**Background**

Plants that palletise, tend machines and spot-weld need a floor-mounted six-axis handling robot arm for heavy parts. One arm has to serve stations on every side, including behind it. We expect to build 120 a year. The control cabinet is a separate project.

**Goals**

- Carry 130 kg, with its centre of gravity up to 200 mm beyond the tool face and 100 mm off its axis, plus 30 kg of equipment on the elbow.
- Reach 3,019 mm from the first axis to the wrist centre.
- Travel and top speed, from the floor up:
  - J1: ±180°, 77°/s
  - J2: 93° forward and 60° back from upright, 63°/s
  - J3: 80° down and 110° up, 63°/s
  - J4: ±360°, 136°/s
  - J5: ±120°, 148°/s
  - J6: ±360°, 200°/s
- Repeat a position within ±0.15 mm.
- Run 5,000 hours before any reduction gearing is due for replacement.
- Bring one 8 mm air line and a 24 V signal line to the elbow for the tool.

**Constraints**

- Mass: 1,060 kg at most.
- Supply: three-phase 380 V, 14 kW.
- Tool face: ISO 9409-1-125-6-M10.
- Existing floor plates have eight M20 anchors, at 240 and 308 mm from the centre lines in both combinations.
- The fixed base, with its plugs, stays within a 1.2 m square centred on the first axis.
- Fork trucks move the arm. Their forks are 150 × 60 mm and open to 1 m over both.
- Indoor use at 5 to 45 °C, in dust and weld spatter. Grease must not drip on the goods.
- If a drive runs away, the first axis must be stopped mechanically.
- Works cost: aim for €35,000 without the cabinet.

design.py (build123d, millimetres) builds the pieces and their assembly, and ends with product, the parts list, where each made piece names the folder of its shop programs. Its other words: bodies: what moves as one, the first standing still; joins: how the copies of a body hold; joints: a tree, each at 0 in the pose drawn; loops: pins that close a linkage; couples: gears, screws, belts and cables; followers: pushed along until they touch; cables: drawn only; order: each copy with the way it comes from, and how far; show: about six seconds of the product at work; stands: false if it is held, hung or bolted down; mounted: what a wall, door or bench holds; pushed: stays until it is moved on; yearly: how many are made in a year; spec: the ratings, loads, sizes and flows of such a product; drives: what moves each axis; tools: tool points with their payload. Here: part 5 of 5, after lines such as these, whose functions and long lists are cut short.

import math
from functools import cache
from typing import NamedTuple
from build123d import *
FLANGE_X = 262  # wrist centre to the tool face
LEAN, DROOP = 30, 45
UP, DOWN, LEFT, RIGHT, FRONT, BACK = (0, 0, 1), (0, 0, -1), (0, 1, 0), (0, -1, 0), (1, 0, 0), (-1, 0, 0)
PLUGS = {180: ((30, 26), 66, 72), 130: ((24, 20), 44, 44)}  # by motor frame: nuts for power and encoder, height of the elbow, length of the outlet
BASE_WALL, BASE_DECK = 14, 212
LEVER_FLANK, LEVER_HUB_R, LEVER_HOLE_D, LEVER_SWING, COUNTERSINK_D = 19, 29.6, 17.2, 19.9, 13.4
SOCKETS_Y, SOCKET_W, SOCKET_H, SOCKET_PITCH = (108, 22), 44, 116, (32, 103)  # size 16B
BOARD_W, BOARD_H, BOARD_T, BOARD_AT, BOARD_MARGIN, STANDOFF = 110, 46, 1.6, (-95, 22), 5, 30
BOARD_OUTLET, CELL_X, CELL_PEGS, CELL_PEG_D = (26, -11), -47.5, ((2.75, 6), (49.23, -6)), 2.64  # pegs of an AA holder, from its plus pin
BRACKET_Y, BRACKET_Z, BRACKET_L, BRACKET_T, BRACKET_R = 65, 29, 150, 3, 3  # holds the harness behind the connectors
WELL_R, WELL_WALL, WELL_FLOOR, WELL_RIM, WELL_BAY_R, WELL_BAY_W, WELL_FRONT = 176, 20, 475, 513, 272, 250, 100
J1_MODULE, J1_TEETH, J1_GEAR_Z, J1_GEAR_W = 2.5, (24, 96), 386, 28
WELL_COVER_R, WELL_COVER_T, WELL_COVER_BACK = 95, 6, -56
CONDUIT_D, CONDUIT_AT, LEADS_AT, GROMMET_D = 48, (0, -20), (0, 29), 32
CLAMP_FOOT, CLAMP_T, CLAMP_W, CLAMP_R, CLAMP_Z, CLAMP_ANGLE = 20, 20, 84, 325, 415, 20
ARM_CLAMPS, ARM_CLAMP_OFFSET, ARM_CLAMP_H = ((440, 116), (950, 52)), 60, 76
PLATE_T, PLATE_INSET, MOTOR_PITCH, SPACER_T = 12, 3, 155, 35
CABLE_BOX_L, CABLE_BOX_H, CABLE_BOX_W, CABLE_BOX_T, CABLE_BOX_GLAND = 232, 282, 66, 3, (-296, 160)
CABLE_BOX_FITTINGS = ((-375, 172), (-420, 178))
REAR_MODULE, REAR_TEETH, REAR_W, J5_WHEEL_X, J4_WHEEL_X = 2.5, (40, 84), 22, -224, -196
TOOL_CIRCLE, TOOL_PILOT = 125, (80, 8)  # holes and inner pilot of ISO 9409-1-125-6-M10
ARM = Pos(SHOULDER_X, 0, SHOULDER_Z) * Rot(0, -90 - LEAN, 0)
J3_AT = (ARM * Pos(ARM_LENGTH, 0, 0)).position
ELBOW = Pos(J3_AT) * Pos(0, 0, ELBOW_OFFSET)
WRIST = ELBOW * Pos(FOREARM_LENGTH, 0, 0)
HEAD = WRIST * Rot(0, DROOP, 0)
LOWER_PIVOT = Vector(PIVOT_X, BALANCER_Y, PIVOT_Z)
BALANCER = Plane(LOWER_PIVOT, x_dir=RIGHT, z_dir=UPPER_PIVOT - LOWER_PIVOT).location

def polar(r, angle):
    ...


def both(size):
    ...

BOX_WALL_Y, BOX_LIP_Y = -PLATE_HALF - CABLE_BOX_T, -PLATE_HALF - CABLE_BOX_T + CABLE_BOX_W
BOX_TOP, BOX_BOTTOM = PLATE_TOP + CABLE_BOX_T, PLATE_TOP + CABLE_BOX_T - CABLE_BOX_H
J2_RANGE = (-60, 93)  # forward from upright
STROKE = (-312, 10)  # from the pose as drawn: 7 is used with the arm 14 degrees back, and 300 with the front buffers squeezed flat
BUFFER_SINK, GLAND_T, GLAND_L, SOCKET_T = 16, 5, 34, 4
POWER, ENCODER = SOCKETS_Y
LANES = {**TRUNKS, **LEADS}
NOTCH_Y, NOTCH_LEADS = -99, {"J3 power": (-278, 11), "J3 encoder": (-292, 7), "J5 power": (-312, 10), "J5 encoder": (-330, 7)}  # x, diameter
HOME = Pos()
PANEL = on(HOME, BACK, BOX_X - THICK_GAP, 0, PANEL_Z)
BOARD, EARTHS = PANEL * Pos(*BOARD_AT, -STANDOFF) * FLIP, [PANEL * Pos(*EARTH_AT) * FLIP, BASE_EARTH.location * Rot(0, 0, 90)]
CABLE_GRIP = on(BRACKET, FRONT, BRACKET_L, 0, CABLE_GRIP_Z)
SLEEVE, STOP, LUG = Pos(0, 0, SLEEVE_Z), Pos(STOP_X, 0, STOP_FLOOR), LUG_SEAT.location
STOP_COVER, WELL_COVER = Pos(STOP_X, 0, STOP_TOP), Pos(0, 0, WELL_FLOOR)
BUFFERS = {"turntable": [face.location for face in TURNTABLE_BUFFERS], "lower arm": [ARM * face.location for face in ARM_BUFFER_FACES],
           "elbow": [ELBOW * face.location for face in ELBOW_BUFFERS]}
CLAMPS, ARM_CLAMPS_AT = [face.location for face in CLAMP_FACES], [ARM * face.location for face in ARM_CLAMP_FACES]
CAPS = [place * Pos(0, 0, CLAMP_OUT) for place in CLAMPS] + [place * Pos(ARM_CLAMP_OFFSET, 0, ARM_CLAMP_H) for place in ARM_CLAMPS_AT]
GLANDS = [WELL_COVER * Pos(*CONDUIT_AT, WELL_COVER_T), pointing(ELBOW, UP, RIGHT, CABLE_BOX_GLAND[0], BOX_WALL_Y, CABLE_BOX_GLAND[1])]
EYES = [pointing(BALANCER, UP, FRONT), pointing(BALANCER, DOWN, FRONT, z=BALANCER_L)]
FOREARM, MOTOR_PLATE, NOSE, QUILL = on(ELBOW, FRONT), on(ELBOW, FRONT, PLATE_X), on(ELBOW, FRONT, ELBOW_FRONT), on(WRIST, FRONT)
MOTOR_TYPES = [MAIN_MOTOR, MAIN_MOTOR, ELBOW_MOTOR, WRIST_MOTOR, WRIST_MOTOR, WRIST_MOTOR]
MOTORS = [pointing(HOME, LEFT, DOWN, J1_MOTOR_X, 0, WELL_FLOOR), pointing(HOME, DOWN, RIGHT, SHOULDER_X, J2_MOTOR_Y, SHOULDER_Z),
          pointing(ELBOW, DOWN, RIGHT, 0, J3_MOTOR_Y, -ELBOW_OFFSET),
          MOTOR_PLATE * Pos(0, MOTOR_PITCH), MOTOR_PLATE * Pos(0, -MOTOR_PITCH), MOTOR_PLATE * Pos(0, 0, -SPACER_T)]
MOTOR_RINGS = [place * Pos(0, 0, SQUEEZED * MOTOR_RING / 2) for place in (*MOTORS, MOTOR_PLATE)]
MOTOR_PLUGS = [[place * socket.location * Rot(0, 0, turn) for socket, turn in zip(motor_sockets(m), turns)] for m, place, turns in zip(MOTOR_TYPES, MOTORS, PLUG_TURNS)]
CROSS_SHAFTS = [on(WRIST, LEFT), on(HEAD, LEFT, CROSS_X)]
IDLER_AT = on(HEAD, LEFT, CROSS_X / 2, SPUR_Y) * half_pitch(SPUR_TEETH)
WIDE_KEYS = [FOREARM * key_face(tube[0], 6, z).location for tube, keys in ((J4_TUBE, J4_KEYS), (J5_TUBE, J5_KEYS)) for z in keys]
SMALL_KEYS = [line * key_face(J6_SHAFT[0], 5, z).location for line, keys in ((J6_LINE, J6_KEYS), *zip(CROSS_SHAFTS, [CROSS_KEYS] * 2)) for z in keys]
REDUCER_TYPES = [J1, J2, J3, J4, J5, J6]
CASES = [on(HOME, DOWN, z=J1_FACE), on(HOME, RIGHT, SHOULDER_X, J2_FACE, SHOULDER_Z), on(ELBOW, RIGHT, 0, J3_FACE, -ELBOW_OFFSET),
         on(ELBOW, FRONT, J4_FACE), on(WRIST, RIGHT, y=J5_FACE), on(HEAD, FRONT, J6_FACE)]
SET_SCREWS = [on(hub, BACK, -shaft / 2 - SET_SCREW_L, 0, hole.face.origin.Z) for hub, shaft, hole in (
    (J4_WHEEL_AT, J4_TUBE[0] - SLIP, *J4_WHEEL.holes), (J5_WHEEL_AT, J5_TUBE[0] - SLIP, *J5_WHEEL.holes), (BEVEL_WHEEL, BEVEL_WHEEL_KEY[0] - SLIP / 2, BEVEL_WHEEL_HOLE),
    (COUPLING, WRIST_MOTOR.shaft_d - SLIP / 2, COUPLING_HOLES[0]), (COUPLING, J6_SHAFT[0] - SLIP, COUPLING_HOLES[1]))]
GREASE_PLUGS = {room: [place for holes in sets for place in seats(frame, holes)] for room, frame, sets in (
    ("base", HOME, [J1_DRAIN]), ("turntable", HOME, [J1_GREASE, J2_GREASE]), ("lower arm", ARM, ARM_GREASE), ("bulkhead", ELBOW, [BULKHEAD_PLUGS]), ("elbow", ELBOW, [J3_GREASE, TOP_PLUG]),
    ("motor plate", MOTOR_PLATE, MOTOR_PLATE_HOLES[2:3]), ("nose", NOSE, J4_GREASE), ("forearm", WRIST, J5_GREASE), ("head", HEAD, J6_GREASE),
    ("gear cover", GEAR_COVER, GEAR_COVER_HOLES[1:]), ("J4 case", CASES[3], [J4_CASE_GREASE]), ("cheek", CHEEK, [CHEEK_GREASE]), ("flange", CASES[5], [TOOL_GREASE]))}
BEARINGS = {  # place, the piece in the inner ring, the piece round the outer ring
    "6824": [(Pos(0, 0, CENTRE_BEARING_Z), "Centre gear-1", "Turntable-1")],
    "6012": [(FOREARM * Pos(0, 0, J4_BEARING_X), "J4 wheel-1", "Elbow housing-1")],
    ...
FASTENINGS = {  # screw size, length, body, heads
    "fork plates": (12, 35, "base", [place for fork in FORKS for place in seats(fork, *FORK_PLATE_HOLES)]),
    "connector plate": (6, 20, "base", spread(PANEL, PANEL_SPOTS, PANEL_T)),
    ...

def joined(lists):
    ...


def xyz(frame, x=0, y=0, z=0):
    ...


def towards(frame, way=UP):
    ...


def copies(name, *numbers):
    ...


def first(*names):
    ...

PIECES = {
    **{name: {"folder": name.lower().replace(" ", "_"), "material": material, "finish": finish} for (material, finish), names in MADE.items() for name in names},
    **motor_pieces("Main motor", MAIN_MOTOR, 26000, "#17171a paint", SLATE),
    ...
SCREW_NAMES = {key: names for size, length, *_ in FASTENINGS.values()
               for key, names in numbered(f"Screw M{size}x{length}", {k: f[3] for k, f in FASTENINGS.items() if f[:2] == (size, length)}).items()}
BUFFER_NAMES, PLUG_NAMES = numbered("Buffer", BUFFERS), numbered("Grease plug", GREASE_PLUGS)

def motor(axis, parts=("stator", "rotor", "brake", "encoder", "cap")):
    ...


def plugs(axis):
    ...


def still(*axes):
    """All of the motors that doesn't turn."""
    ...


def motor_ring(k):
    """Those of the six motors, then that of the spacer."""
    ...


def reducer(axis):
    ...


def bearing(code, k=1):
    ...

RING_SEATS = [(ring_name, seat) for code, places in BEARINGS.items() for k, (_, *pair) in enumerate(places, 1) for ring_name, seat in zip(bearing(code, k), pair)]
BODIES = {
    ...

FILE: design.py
    "J1 rotor": [*motor(1, ["rotor"]), *first("J1 pinion", "End washer M12")],
    "J2 rotor": [*motor(2, ["rotor"]), "J2 reducer input-1"],
    "lower arm": [*first("Lower arm", "J2 reducer carrier", "J3 reducer carrier"), *copies("Arm clamp", 1, 2), *copies("Clamp cap", 3, 4),
                  "Balancer pin-2", "Pin keeper-2", "Eye bearing inner-2"],
    "barrel": first("Balancer barrel", "Balancer eye", "Eye cover", "Eye bearing outer"),
    "rod": ["Balancer rod-1", "Balancer eye-2", "Eye cover-2", "Eye bearing outer-2"],
    "elbow": [*first("Elbow housing", "J3 reducer case", "J4 reducer case", "J3 O-ring", "J4 O-ring", "Motor plate", "Motor spacer", "Cable box", "Nose", "Nose seal",
                     "Hatch", "Hatch gasket", "Plate gasket", "Notch grommet", "Signal socket", "Nut M12", "Nut M16"), "Conduit gland-2", "Air fitting-2", *copies("Nut M5", 1, 2),
              *copies("Dowel", 1, 2), *still(3, 4, 5, 6), *map(motor_ring, range(3, 8)), *joined(PLUG_NAMES[room] for room in ("bulkhead", "motor plate", "nose", "J4 case"))],
    "J3 rotor": [*motor(3, ["rotor"]), "J3 reducer input-1"],
    "J4 rotor": [*motor(4, ["rotor"]), "J4 pinion-1", "End washer M8-1"],
    "J4 shaft": [*first("J4 wheel", "J4 tube", "J4 reducer input", "Circlip 60"), *copies("Key 6x6", 1, 2), "Set screw M6-1"],
    "forearm": first("Extension", "Tube seal", "Wrist body", "Bevel quill", "Quill shim", "Cartridge", "Cartridge shim", "J4 reducer carrier", "J5 reducer case", "J5 O-ring"),
    "J5 rotor": [*motor(5, ["rotor"]), "J5 pinion-1", "End washer M8-2"],
    "J5 shaft": [*first("J5 wheel", "J5 tube", "Bevel pinion", "Circlip 45"), *copies("Key 6x6", 3, 4), "Set screw M6-2"],
    "J5 input": [*first("Bevel wheel", "J5 reducer input"), "Set screw M6-3"],
    "head": [*first("Head", "Head seal", "Cheek", "Gear cover", "Cover gasket", "Idler post", "Washer", "J5 reducer carrier", "J6 reducer case", "J6 O-ring"), "Cartridge-2",
             "Cartridge shim-2", *copies("Dowel", 3, 4), *PLUG_NAMES["gear cover"], *PLUG_NAMES["cheek"]],
    "J6 shaft": [*motor(6, ["rotor"]), *first("Coupling", "J6 shaft", "J6 pinion", "Circlip 25", "Set screw M5"), "Set screw M6-4", *copies("Key 5x5", 1, 2), *copies("Shaft bush", 1, 2)],
    "cross shaft": [*first("Cross shaft", "Wrist gear", "Circlip 15"), "Small mitre gear-1", *copies("Key 5x5", 3, 4)],
    "idler": first("Idler gear"),
    "head shaft": ["Cross shaft-2", "Wrist gear-2", "Circlip 15-2", "Small mitre gear-2", *copies("Key 5x5", 5, 6)],
    "J6 input": ["J6 reducer input-1", "Small mitre gear-3", "Circlip 15-3"],
    "flange": first("Tool flange", "J6 reducer carrier")}
for body, members in BODIES.items():
    members += [ring_name for ring_name, seat in RING_SEATS if seat in members] + BUFFER_NAMES.get(body, []) + PLUG_NAMES.get(body, [])
    members += joined(SCREW_NAMES[key] for key, fastening in FASTENINGS.items() if fastening[2] == body)

# One ring of each bearing is pressed. The other slides in, or is glued if it turns under the load or must stay put, so no force goes through the balls.
# The 6006 floats: it is glued on the J5 tube and slides in the extension.
GLUED_RINGS = [*copies("Bearing 6909 outer", 2, 3), *copies("Bearing 6805 outer", 1, 2), "Bearing 6006 inner-1"]
PRESSED_RINGS = [bearing(code, k)[code == "3202"] for code, places in BEARINGS.items() if code != "6006" for k in range(1, len(places) + 1)]
JOINS = [
    *[[f"Fork hoop-{k}", f"Fork plate-{(k + 1) // 2}", "weld"] for k in (1, 2, 3, 4)],
    *[[ring_name, seat, "glue" if ring_name in GLUED_RINGS else "press"] for ring_name, seat in RING_SEATS if ring_name in GLUED_RINGS + PRESSED_RINGS],
    *[[f"Eye bearing outer-{k}", f"Balancer eye-{k}", "press"] for k in (1, 2)],
    *[[f"Shaft bush-{k}", "J6 shaft-1", "press"] for k in (1, 2)],
    *[[f"Dowel-{k}", seat, "press"] for k, seat in enumerate(first("Elbow housing", "Elbow housing", "Head", "Head"), 1)],
    ["Balancer pin-1", "Turntable-1", "press"], ["Balancer pin-2", "Lower arm-1", "press"], ["Stop pin-1", "Base-1", "press"],
    ["Cable grip-1", "Harness bracket-1", "press"], ["Grommet-1", "Well cover-1", "press"], ["Notch grommet-1", "Cable box-1", "press"],
    ["Sleeve seal-1", "Turntable-1", "press"], ["Nose seal-1", "Nose-1", "press"], ["Tube seal-1", "Extension-1", "press"], ["Head seal-1", "Head-1", "press"]]


def hinge(name, parent, frame, way=UP, moves=None, **more):
    return {"name": name, "type": "hinge", "on": parent, "moves": moves or name, "at": xyz(frame), "axis": towards(frame, way), **more}


JOINTS = [
    hinge("J1", "base", HOME, UP, "turntable", range=both(180)),
    hinge("J2", "turntable", ARM, LEFT, "lower arm", range=[limit + LEAN for limit in J2_RANGE]),
    hinge("J3", "lower arm", Pos(J3_AT), LEFT, "elbow", range=[-110 - LEAN, 80 - LEAN]),
    hinge("J4", "elbow", ELBOW, FRONT, "forearm", range=both(360)),
    hinge("J5", "forearm", WRIST, LEFT, "head", range=[limit - DROOP for limit in both(120)]),
    hinge("J6", "head", HEAD, FRONT, "flange", range=both(360)),
    hinge("stop lever", "base", STOP, range=both(LEVER_SWING)),
    hinge("barrel", "turntable", Pos(LOWER_PIVOT), LEFT),
    {"name": "rod", "type": "slide", "on": "barrel", "moves": "rod", "at": xyz(BALANCER), "axis": towards(BALANCER), "range": STROKE},
    hinge("J1 input", "turntable", HOME), hinge("J1 rotor", "turntable", MOTORS[0], DOWN),
    hinge("J2 rotor", "turntable", ARM, LEFT), hinge("J3 rotor", "elbow", Pos(J3_AT), LEFT),
    hinge("J4 shaft", "elbow", FOREARM), hinge("J4 rotor", "elbow", MOTORS[3]),
    hinge("J5 input", "forearm", WRIST, RIGHT), hinge("J5 shaft", "elbow", FOREARM, DOWN), hinge("J5 rotor", "elbow", MOTORS[4], DOWN),
    hinge("J6 input", "head", HEAD, FRONT), hinge("head shaft", "head", CROSS_SHAFTS[1]), hinge("idler", "head", IDLER_AT),
    hinge("cross shaft", "head", CROSS_SHAFTS[0]), hinge("J6 shaft", "elbow", MOTORS[5], DOWN)]


def couple(follows, drive, ratio, *between):
    return {"follows": follows, "drive": drive, "ratio": ratio, "between": between}


J1_STAGE, REAR_STAGE = J1_TEETH[1] / J1_TEETH[0], REAR_TEETH[1] / REAR_TEETH[0]

COUPLES = [
    *[{**couple(follows, f"J{k}", sense * r.ratio, f"J{k} reducer input-1", f"J{k} reducer carrier-1"), "unit": True} for k, (follows, sense, r) in enumerate(zip(
        ("J1 input", "J2 rotor", "J3 rotor", "J4 shaft", "J5 input", "J6 input"), (-1, 1, -1, 1, -1, 1), REDUCER_TYPES), 1)],
    couple("J1 rotor", "J1 input", -J1_STAGE, "J1 pinion-1", "Centre gear-1"),
    couple("J4 rotor", "J4 shaft", -REAR_STAGE, "J4 pinion-1", "J4 wheel-1"),
    couple("J5 shaft", "J5 input", -1, "Bevel pinion-1", "Bevel wheel-1"),
    couple("J5 rotor", "J5 shaft", -REAR_STAGE, "J5 pinion-1", "J5 wheel-1"),
    couple("head shaft", "J6 input", -1, "Small mitre gear-2", "Small mitre gear-3"),
    couple("idler", "head shaft", -1, "Idler gear-1", "Wrist gear-2"),
    couple("cross shaft", "idler", -1, "Wrist gear-1", "Idler gear-1"),
    couple("J6 shaft", "cross shaft", -1, "J6 pinion-1", "Small mitre gear-1")]


def drive(axis, stage, efficiency, speed, **more):
    """What the motor gives through its gears, or what the reducer bears, whichever is less. Under 15 rpm a reducer gives more for the same life."""
    m, r = MOTOR_TYPES[axis - 1], REDUCER_TYPES[axis - 1]
    given = m.torque * stage * r.ratio * efficiency
    borne = r.torque * max(1, 15 / (speed / 6)) ** 0.3
    rated, peak = (10 * int(torque / 10) for torque in (min(given, borne), min(3 * given, 2.5 * r.torque)))
    return {"joint": f"J{axis}", "by": motor(axis, ("stator", "rotor")), "rated": rated, "peak": peak, "speed": speed, "brake": True, **more}


DRIVES = [drive(1, J1_STAGE, 0.83, 77), drive(2, 1, 0.85, 63), drive(3, 1, 0.85, 63), drive(4, REAR_STAGE, 0.85, 136),
          drive(5, REAR_STAGE, 0.82, 148, **{"with": "J4"}), drive(6, 1, 0.8, 200, **{"with": "J5"})]


# ---------------------------------------------------------------- order of assembly
def put(names, frame=HOME, way=UP, travel=150):
    return {"put": [names] if isinstance(names, str) else names, "from": towards(frame, way), "travel": travel}


def group(name, start, *steps):
    return {"group": name, "steps": [{"put": [start] if isinstance(start, str) else start}, *steps]}


def screw_in(names, places, travel):
    """One step for each direction."""
    ways = {}
    for name, place in zip(names, places):
        ways.setdefault(tuple(towards(place)), []).append(name)
    return [put(together, HOME, way, travel) for way, together in ways.items()]


def tighten(*keys):
    return joined(screw_in(SCREW_NAMES[key], FASTENINGS[key][3], FASTENINGS[key][1] + 2) for key in keys)


def tighten_sideways(key):
    """Screws that are brought in from the side, between two flanges or under an overhang."""
    _, length, _, places = FASTENINGS[key]
    middle = sum((place.position for place in places), Vector()) / len(places)
    return [{"put": [name], "path": [[(length + 2) * c for c in towards(place)], xyz(Pos((place.position - middle).normalized() * 250))]} for name, place in zip(SCREW_NAMES[key], places)]


def set_screw(k):
    return put(f"Set screw M6-{k}" if k < len(SET_SCREWS) else "Set screw M5-1", SET_SCREWS[k - 1], travel=12)


def key_in(width, k):
    return put(f"Key {width}x{width}-{k}", (WIDE_KEYS if width == 6 else SMALL_KEYS)[k - 1], travel=8)


def grease(*rooms):
    return joined(screw_in(PLUG_NAMES[room], GREASE_PLUGS[room], 12) for room in rooms)


def seal_motor(k):
    return put(motor_ring(k), MOTOR_RINGS[k - 1], DOWN, 10)


def fit_buffers(body):
    return screw_in(BUFFER_NAMES[body], BUFFERS[body], 20) + tighten(f"{body} buffers")


def plug_in(*axes):
    return [put(name, place, travel=14) for axis in axes for name, place in zip(plugs(axis), MOTOR_PLUGS[axis - 1])]


def sealed_reducer(axis, *steps):
    return group(f"J{axis} reducer", reducer(axis), put(f"J{axis} O-ring-1", CASES[axis - 1], DOWN), *steps)


def geared_motor(axis, washer, way):
    return group(f"J{axis} motor", motor(axis), put(f"J{axis} pinion-1", way=way), put(washer, way=way), *tighten(f"J{axis} pinion"))


def cartridge_group(k):
    shaft = CROSS_SHAFTS[k - 1]
    return [group(f"cross shaft {k}", f"Cross shaft-{k}", key_in(5, 2 * k + 1), put(f"Small mitre gear-{k}", shaft), put(bearing("6805", 2 * k + 1), shaft), key_in(5, 2 * k + 2)),
            group(f"wrist gear {k}", f"Wrist gear-{k}", put(bearing("6805", 2 * k + 2), shaft, DOWN)),
            group(f"cartridge {k}", f"Cartridge-{k}", put(f"@cross shaft {k}", shaft, DOWN))]


def fit_cartridge(k):
    shaft = CROSS_SHAFTS[k - 1]
    return [put(f"Cartridge shim-{k}", shaft), put(f"@cartridge {k}", shaft), *tighten(f"cartridge {k}"), put(f"@wrist gear {k}", shaft), put(f"Circlip 15-{k}", shaft, travel=10)]


# The robot is built on trestles under its fork pockets, so that the base stays open from below until the last step.
ORDER = [
    {"put": first("Base")},
    *[group(f"fork pocket {k}", f"Fork plate-{k}", put(copies("Fork hoop", 2 * k - 1, 2 * k))) for k in (1, 2)],
    put("@fork pocket 1"), put("@fork pocket 2"), *tighten("fork plates"),
    put("Cable sleeve-1"), *tighten("sleeve"),
    put("Stop pin-1"), put(copies("Stop jaw", 1, 2)), put("Stop lever-1"), put("Stop cover-1"), put(copies("Countersunk screw", 1, 2, 3, 4), travel=18), *grease("base"),
    group("centre gear", "Centre gear-1", put(bearing("6824"))),
    sealed_reducer(1, put("@centre gear"), *tighten("centre gear")),
    sealed_reducer(2),
    geared_motor(1, "End washer M12-1", DOWN),
    group("turntable", "Turntable-1", put("Sleeve seal-1", way=DOWN, travel=250), put("@J1 reducer", way=DOWN, travel=250), *tighten("J1 case"), put("Stop lug-1", way=DOWN), *tighten("lug"),
          put("Balancer pin-1", way=RIGHT), *fit_buffers("turntable")),
    put("@turntable", travel=300), *tighten("J1 output"),
    put("Well cover-1", travel=450), *tighten("well cover"), put(first("Conduit gland", "Grommet")), *tighten("well gland"),
    seal_motor(1), put("@J1 motor", travel=450), *tighten("J1 motor"),
    put("@J2 reducer", way=RIGHT, travel=400), *tighten("J2 case"), seal_motor(2), put(motor(2), way=LEFT, travel=300), *tighten("J2 motor"), *grease("turntable"),
    group("lower arm", "Lower arm-1", put("Balancer pin-2", way=RIGHT), *fit_buffers("lower arm")),
    put("@lower arm", way=RIGHT, travel=300), *tighten("J2 output"),

    sealed_reducer(3), sealed_reducer(4),
    group("J4 shaft", "J4 tube-1", key_in(6, 1), put("J4 wheel-1", way=BACK), set_screw(1), put(bearing("6012"), way=FRONT, travel=950), put("Circlip 60-1", way=FRONT, travel=950)),
    group("J5 shaft", "J5 tube-1", key_in(6, 3), put("J5 wheel-1", way=BACK), set_screw(2),
          put(bearing("6909"), way=FRONT, travel=1650), put(bearing("6910"), way=BACK)),
    group("J6 shaft", "J6 shaft-1", put("Shaft bush-1", way=BACK, travel=600), put("Shaft bush-2", way=FRONT, travel=600), key_in(5, 1), put("Coupling-1", way=BACK), set_screw(5)),
    geared_motor(4, "End washer M8-1", FRONT), geared_motor(5, "End washer M8-2", FRONT),
    group("J6 motor", motor(6), put("@J6 shaft", way=FRONT), set_screw(4)),
    group("nose", "Nose-1", put("Nose seal-1", way=FRONT), *grease("nose")),
    group("elbow", "Elbow housing-1", put("@J3 reducer", way=RIGHT, travel=250), *tighten("J3 case"), *fit_buffers("elbow"), put(copies("Dowel", 1, 2), way=BACK),
          *grease("bulkhead")),
    put("@elbow", way=LEFT, travel=300), *tighten("J3 output"), *grease("lower arm"), seal_motor(3), put(motor(3), way=LEFT, travel=250), *tighten("J3 motor"),
    put("@J4 shaft", way=BACK, travel=1000), put("@nose", way=FRONT), *tighten("nose"), key_in(6, 2), put("@J4 reducer", way=FRONT), *tighten("J4 case"), *grease("J4 case"),
    group("extension", "Extension-1", put("Tube seal-1", way=BACK)),
    put("@extension", way=FRONT), *tighten_sideways("J4 output"),
    put("@J5 shaft", way=BACK, travel=1700), put(bearing("6006"), way=FRONT, travel=300), key_in(6, 4),
    put("Plate gasket-1", way=BACK), put("Motor plate-1", way=BACK), *tighten("motor plate"), *map(seal_motor, (4, 5, 7)),
    put("@J4 motor", way=BACK), put("@J5 motor", way=BACK), *tighten("J4 and J5 motors"),
    put("Motor spacer-1", way=BACK), seal_motor(6), put("@J6 motor", way=BACK, travel=1800), *tighten("J6 motor"), key_in(5, 2),
    put("Hatch gasket-1", way=LEFT), put("Hatch-1", way=LEFT), *tighten("hatch"), *grease("elbow", "motor plate"),

    group("J6 mitre", "J6 pinion-1", put(bearing("6805", 2), way=BACK), put("Circlip 25-1", way=BACK), put(bearing("6805", 1), way=BACK)),
    group("bevel pinion", "Bevel pinion-1", put(bearing("6909", 3), way=BACK), put(bearing("6909", 2), way=BACK), put("Circlip 45-1", way=BACK), put("@J6 mitre", way=FRONT)),
    group("quill", "Bevel quill-1", put("@bevel pinion", way=FRONT)),
    sealed_reducer(5, put("Bevel wheel-1", way=LEFT), set_screw(3)),
    sealed_reducer(6, put("Small mitre gear-3", HEAD, BACK), put("Circlip 15-3", HEAD, BACK, 10)),
    *cartridge_group(1), *cartridge_group(2),
    group("idler", "Idler gear-1", put(bearing("3202"), way=RIGHT)),
    group("wrist", "Wrist body-1", put("Quill shim-1", way=BACK), put("@quill", way=BACK, travel=350), *tighten("quill"), put("@J5 reducer", way=RIGHT), *tighten("J5 case"),
          put("Head-1", way=LEFT, travel=300), put("Head seal-1", way=LEFT), put(bearing("6814"), way=LEFT),
          put(copies("Dowel", 3, 4), way=RIGHT), put("Cheek-1", way=RIGHT), *tighten("J5 output", "cheek"),
          *fit_cartridge(1), *fit_cartridge(2), put("Idler post-1", way=LEFT), put("@idler", way=LEFT), put("Washer-1", way=LEFT), *tighten("idler"),
          put("Cover gasket-1", way=LEFT), put("Gear cover-1", way=LEFT), *tighten("gear cover"), *grease("forearm", "head", "gear cover", "cheek"),
          put("@J6 reducer", HEAD, FRONT), *tighten("J6 case"), put("Tool flange-1", HEAD, FRONT), *tighten("tool flange"), *grease("flange")),
    put("@wrist", way=FRONT, travel=350), *tighten_sideways("wrist flange"),

    *[group(f"eye {k}", f"Balancer eye-{k}", put([f"Eye bearing inner-{k}", f"Eye bearing outer-{k}"], way=RIGHT)) for k in (1, 2)],
    group("balancer", first("Balancer barrel", "Balancer rod"), put("@eye 1", BALANCER, DOWN), put("@eye 2", BALANCER)),
    put("@balancer", way=RIGHT), put(copies("Pin keeper", 1, 2), way=RIGHT), *tighten("lower keeper", "upper keeper"),
    put(copies("Eye cover", 1, 2), way=RIGHT), *tighten("lower eye cover", "upper eye cover"),
    group("cable box", "Cable box-1", put(["Conduit gland-2", "Signal socket-1", "Air fitting-2"], way=RIGHT), *tighten("box gland"), put("Notch grommet-1", way=LEFT),
          put([*copies("Nut M5", 1, 2), *first("Nut M12", "Nut M16")], way=LEFT)),
    put("@cable box", way=RIGHT), *tighten("cable box"),
    *screw_in(copies("Conduit clamp", 1, 2), CLAMPS, 100), put(copies("Arm clamp", 1, 2), way=RIGHT), *tighten("arm clamps"),
    *screw_in(copies("Clamp cap", 1, 2, 3, 4), CAPS, 60), *tighten("conduit clamps", "arm caps"), *plug_in(1, 2, 3, 4, 5, 6),
    group("connector plate", "Connector plate-1", *[put([f"Connector housing-{k}", f"Connector hood-{k}"], way=BACK) for k in (1, 2)], *tighten("connectors"),
          put(first("Signal plug", "Air fitting", "Breather"), way=BACK),
          put(copies("Standoff", 1, 2, 3, 4), way=FRONT), put(first("Battery board", "Earth lug"), way=FRONT), *tighten("board", "plate earth"),
          put("Harness bracket-1", way=FRONT), *tighten("bracket"), put("Cable grip-1", way=FRONT)),
    put("Connector gasket-1", way=BACK), put("@connector plate", way=BACK, travel=250), *tighten("connector plate"),
    put("Earth lug-2", way=DOWN, travel=250), *tighten("base earth"), put("Floor gasket-1", way=DOWN), put("Floor cover-1", way=DOWN), *tighten("floor cover")]


# ---------------------------------------------------------------- cables
def via(body, frame, point, way):
    return [body, xyz(frame, *point), towards(frame, way)]


def cable(d, finish, *through):
    return {"d": d, "finish": finish, "through": list(through)}


def into_plug(axis, k):
    _, height, length = PLUGS[MOTOR_TYPES[axis - 1].side]
    return via("turntable" if axis < 3 else "elbow", MOTOR_PLUGS[axis - 1][k], (length, 0, height), BACK)


LOOP_AT, LOOP_R, LOOP_WAY = (110, 25), 100, ((90, 55, 0), (0, 55, 0), (-100, 68, 0.25))  # the slack loop in the base: angle, height and climb


def round_the_loop(u, v):
    return [via("base", Pos(*LOOP_AT), (*polar(LOOP_R + u, angle), z + v), (*polar(1, angle - 90), climb)) for angle, z, climb in LOOP_WAY]


def up_the_sleeve(name):
    """From the inside of a socket in the connector plate, through the cable grip and round the loop, to the well cover."""
    _, socket, grip, sleeve = LANES[name]
    return [via("base", PANEL, (*socket, -10 if socket[0] in SOCKETS_Y else -4), DOWN), *[via("base", CABLE_GRIP, (*grip, z), UP) for z in (-BRACKET_T - 4, 3)], *round_the_loop(*grip),
            via("base", HOME, (*sleeve, BASE_DECK), UP), via("turntable", WELL_COVER, (*sleeve, 0), UP), via("turntable", WELL_COVER, (*sleeve, WELL_COVER_T + 3), UP)]


def on_turntable(*points):
    return [via("turntable", HOME, point, way) for point, way in points]


def on_elbow(*points):
    return [via("elbow", ELBOW, point, way) for point, way in points]


def from_gland(angle):
    u, v = polar(14, angle)
    return on_elbow(((CABLE_BOX_GLAND[0] + u, BOX_WALL_Y, CABLE_BOX_GLAND[1] + v), LEFT))


def wrist_lead(axis, k, angle):
    """From the cable box, between two motors, to a plug on their left."""
    end = into_plug(axis, k)
    x, y, z = end[1][0] - ELBOW.position.X, end[1][1], MOTOR_PITCH / 2 * (-1 if axis == 5 else 1)
    lane, _ = NOTCH_LEADS[("J5 power", "J5 encoder")[k]]
    box = [((lane, NOTCH_Y, 90), DOWN), ((lane, NOTCH_Y, BOX_BOTTOM - 3), DOWN)] if axis == 5 else [(((x + CABLE_BOX_GLAND[0]) / 2, -98, 118), (x - CABLE_BOX_GLAND[0], 0, -90))]
    return [*from_gland(angle), *on_elbow(*box, ((x, -45, z), LEFT), ((x, y - 34, z), LEFT)), end]


def elbow_lead(k, angle):
    x, _ = NOTCH_LEADS[("J3 power", "J3 encoder")[k]]
    return [*from_gland(angle), *on_elbow(((x, NOTCH_Y, 90), DOWN), ((x, NOTCH_Y, -215), DOWN), ((x, -35, -300 + 8 * k), (0.1, 0.95, -0.25)),
                                          ((-215, 125 + 20 * k, -345 + 22 * k), (0.62, 0.74, -0.26))), into_plug(3, k)]


def to_box_fitting(k, angle):
    (x, z), (gx, gz) = CABLE_BOX_FITTINGS[k], CABLE_BOX_GLAND
    return [*from_gland(angle), *on_elbow((((x + gx) / 2, -92, (z + gz) / 2 + 10), BACK), ((x, BOX_WALL_Y + 12, z), RIGHT))]


ORANGE, GREEN, BLACK, EARTH_WIRE = "#d07a10 rubber", "#1e8a28 rubber", "black rubber", "green-yellow rubber"
# The cabinet is left out: three-phase 380 V, 14 kW, with main breaker, fuses, six servo drives that trip on overcurrent and on the motors'
# thermistors, and a two-channel stop circuit that cuts the drives and drops the brakes. It holds the drives back so that it never draws over 14 kW in all.
#   Rail                        Source                 Enters by            Reaches
#   motors J1, J2, 4 kW         drives, 13 A, 39 peak  power connector      own orange lead, 4 x 2.5 mm2 with earth
#   motor J3, 3 kW              drive, 10 A, 30 peak   power connector      conduit, then orange lead, 4 x 2.5 mm2 with earth
#   motors J4 to J6, 1.3 kW     drives, 4 A, 12 peak   power connector      conduit, then orange leads, 4 x 1.5 mm2 with earth
#   six brakes, 24 V, 1 A each  brake outputs          power connector      a screened pair in each orange lead
#   six encoders, 5 V, 0.2 A    drives' inputs         encoder connector    green leads, which carry the thermistors too
#   turn counters, 3.6 V        battery board, fused   encoder connector    a pair in each green lead, 0.05 mA each; a capacitor bridges 13 minutes without the cell
#   tool signals, 24 V, 2 A     cabinet's I/O          signal plug          conduit, socket on the cable box; the air line runs beside it
#   earth                       cabinet's earth bar    power connector      own lugs on plate and base; turntable and elbow through their motors
CABLES = [
    cable(CONDUIT_D, BLACK, via("turntable", GLANDS[0], (0, 0, 0), UP), via("turntable", GLANDS[0], (0, 0, GLAND_L), UP),
          *on_turntable(((-55, 125, 645), (-0.55, 0.83, 0)), ((-160, 238, 550), (-0.72, 0, -0.69))),
          *[via("turntable", place, (0, 0, CLAMP_R - WELL_BAY_R), LEFT) for place in CLAMPS],
          *on_turntable(((-205, -355, 365), (0.52, -0.82, -0.23)), ((-15, -515, 360), (0.88, -0.32, 0.36)), ((160, -515, 595), (0.03, 0.23, 0.97))),
          *[via("lower arm", place, (ARM_CLAMP_OFFSET, 0, ARM_CLAMP_H), RIGHT) for place in ARM_CLAMPS_AT],
          *on_elbow(((-170, -418, -90), (-0.58, 0.1, 0.81)), ((-278, -326, 124), (-0.25, 0.8, 0.55))),
          via("elbow", GLANDS[1], (0, 0, GLAND_L), DOWN), via("elbow", GLANDS[1], (0, 0, 0), DOWN)),
    cable(22, ORANGE, *up_the_sleeve("power")),
    cable(14, GREEN, *up_the_sleeve("encoders")),
    cable(7, BLACK, *up_the_sleeve("signals")),
    cable(8, "#2a62b8 plastic", *up_the_sleeve("air")),
    cable(11, ORANGE, *up_the_sleeve("J1 power"), *on_turntable(((-28, 88, 548), (-0.5, 0.83, 0.2)), ((-115, 152, 585), (-0.7, 0.45, 0.55))), into_plug(1, 0)),
    cable(7, GREEN, *up_the_sleeve("J1 encoder"), *on_turntable(((22, 70, 570), (0.15, 0.6, 0.78)), ((-15, 120, 680), (-0.6, 0.2, 0.77))), into_plug(1, 1)),
    cable(11, ORANGE, *up_the_sleeve("J2 power"), *on_turntable(((0, 98, 590), (-0.1, 0.72, 0.68)), ((-8, 185, 630), (0.2, 0.98, 0)), ((95, 245, 535), (0.75, 0.2, -0.62))), into_plug(2, 0)),
    cable(7, GREEN, *up_the_sleeve("J2 encoder"), *on_turntable(((-10, 102, 602), (-0.1, 0.72, 0.68)), ((-14, 190, 642), (0.2, 0.98, 0)), ((100, 275, 565), (0.78, 0.42, -0.46))), into_plug(2, 1)),
    cable(11, ORANGE, *elbow_lead(0, 0)), cable(7, GREEN, *elbow_lead(1, 315)),
    *[cable(d, finish, *wrist_lead(axis, k, angle)) for axis, angles in ((4, (135, 90)), (5, (270, 225)), (6, (180, 45))) for k, (d, finish, angle) in enumerate(zip((10, 7), (ORANGE, GREEN), angles))],
    cable(7, BLACK, *to_box_fitting(0, 112)), cable(8, "#2a62b8 plastic", *to_box_fitting(1, 68)),
    cable(5, BLACK, via("base", BOARD, (*BOARD_OUTLET, BOARD_T + 5), UP), via("base", PANEL, (-25, 30, -70), FRONT), via("base", PANEL, (ENCODER - 8, 34, -10), UP)),
    cable(4, EARTH_WIRE, via("base", EARTHS[0], (0, 22, 3), LEFT), via("base", PANEL, (5, -42, -30), FRONT), via("base", PANEL, (70, -42, -40), FRONT),
          via("base", PANEL, (POWER - 11, -36, -10), UP)),
    cable(4, EARTH_WIRE, via("base", EARTHS[1], (0, 22, 3), LEFT), via("base", HOME, (-125, 90, 160), (-0.4, 0.3, -0.87)), via("base", HOME, (-240, 135, 95), BACK),
          via("base", PANEL, (POWER + 11, -36, -10), UP))]

product = {
    "name": "Six-axis handling robot, 130 kg, 3 m",
    "yearly": 120,
    "pieces": PIECES, "bodies": BODIES, "joins": JOINS, "joints": JOINTS, "couples": COUPLES, "drives": DRIVES,
    "loops": [{"between": ["rod", "lower arm"], "at": xyz(EYES[1]), "axis": LEFT}],
    "followers": [{"joint": "stop lever", "between": first("Stop lever", "Stop lug"), "pushed": True}],
    "tools": [{"on": "Tool flange-1", "at": xyz(HEAD, FLANGE_X), "payload_kg": 130}],
    "cables": CABLES, "order": ORDER,
    "show": [{"move": {"J1": -45, "J2": 80, "J3": -35}, "seconds": 1.5},
             {"move": {"J2": 40, "J3": -30, "J5": 35}, "seconds": 0.8},
             {"move": {"J1": 50, "J6": 180}, "seconds": 1.4},
             {"move": {"J2": 55, "J3": -50, "J4": 90, "J5": -95}, "seconds": 1.1},
             {"move": {"J1": 0, "J2": 0, "J3": 0, "J4": 0, "J5": 0, "J6": 0}, "seconds": 1.2}],
    "stands": False, "mounted": first("Base"),
    "spec": {"grams": 1060000, "volts": 380, "watts": 14000, "mates": [["Tool flange-1", f"PCD {TOOL_CIRCLE}"]]}}
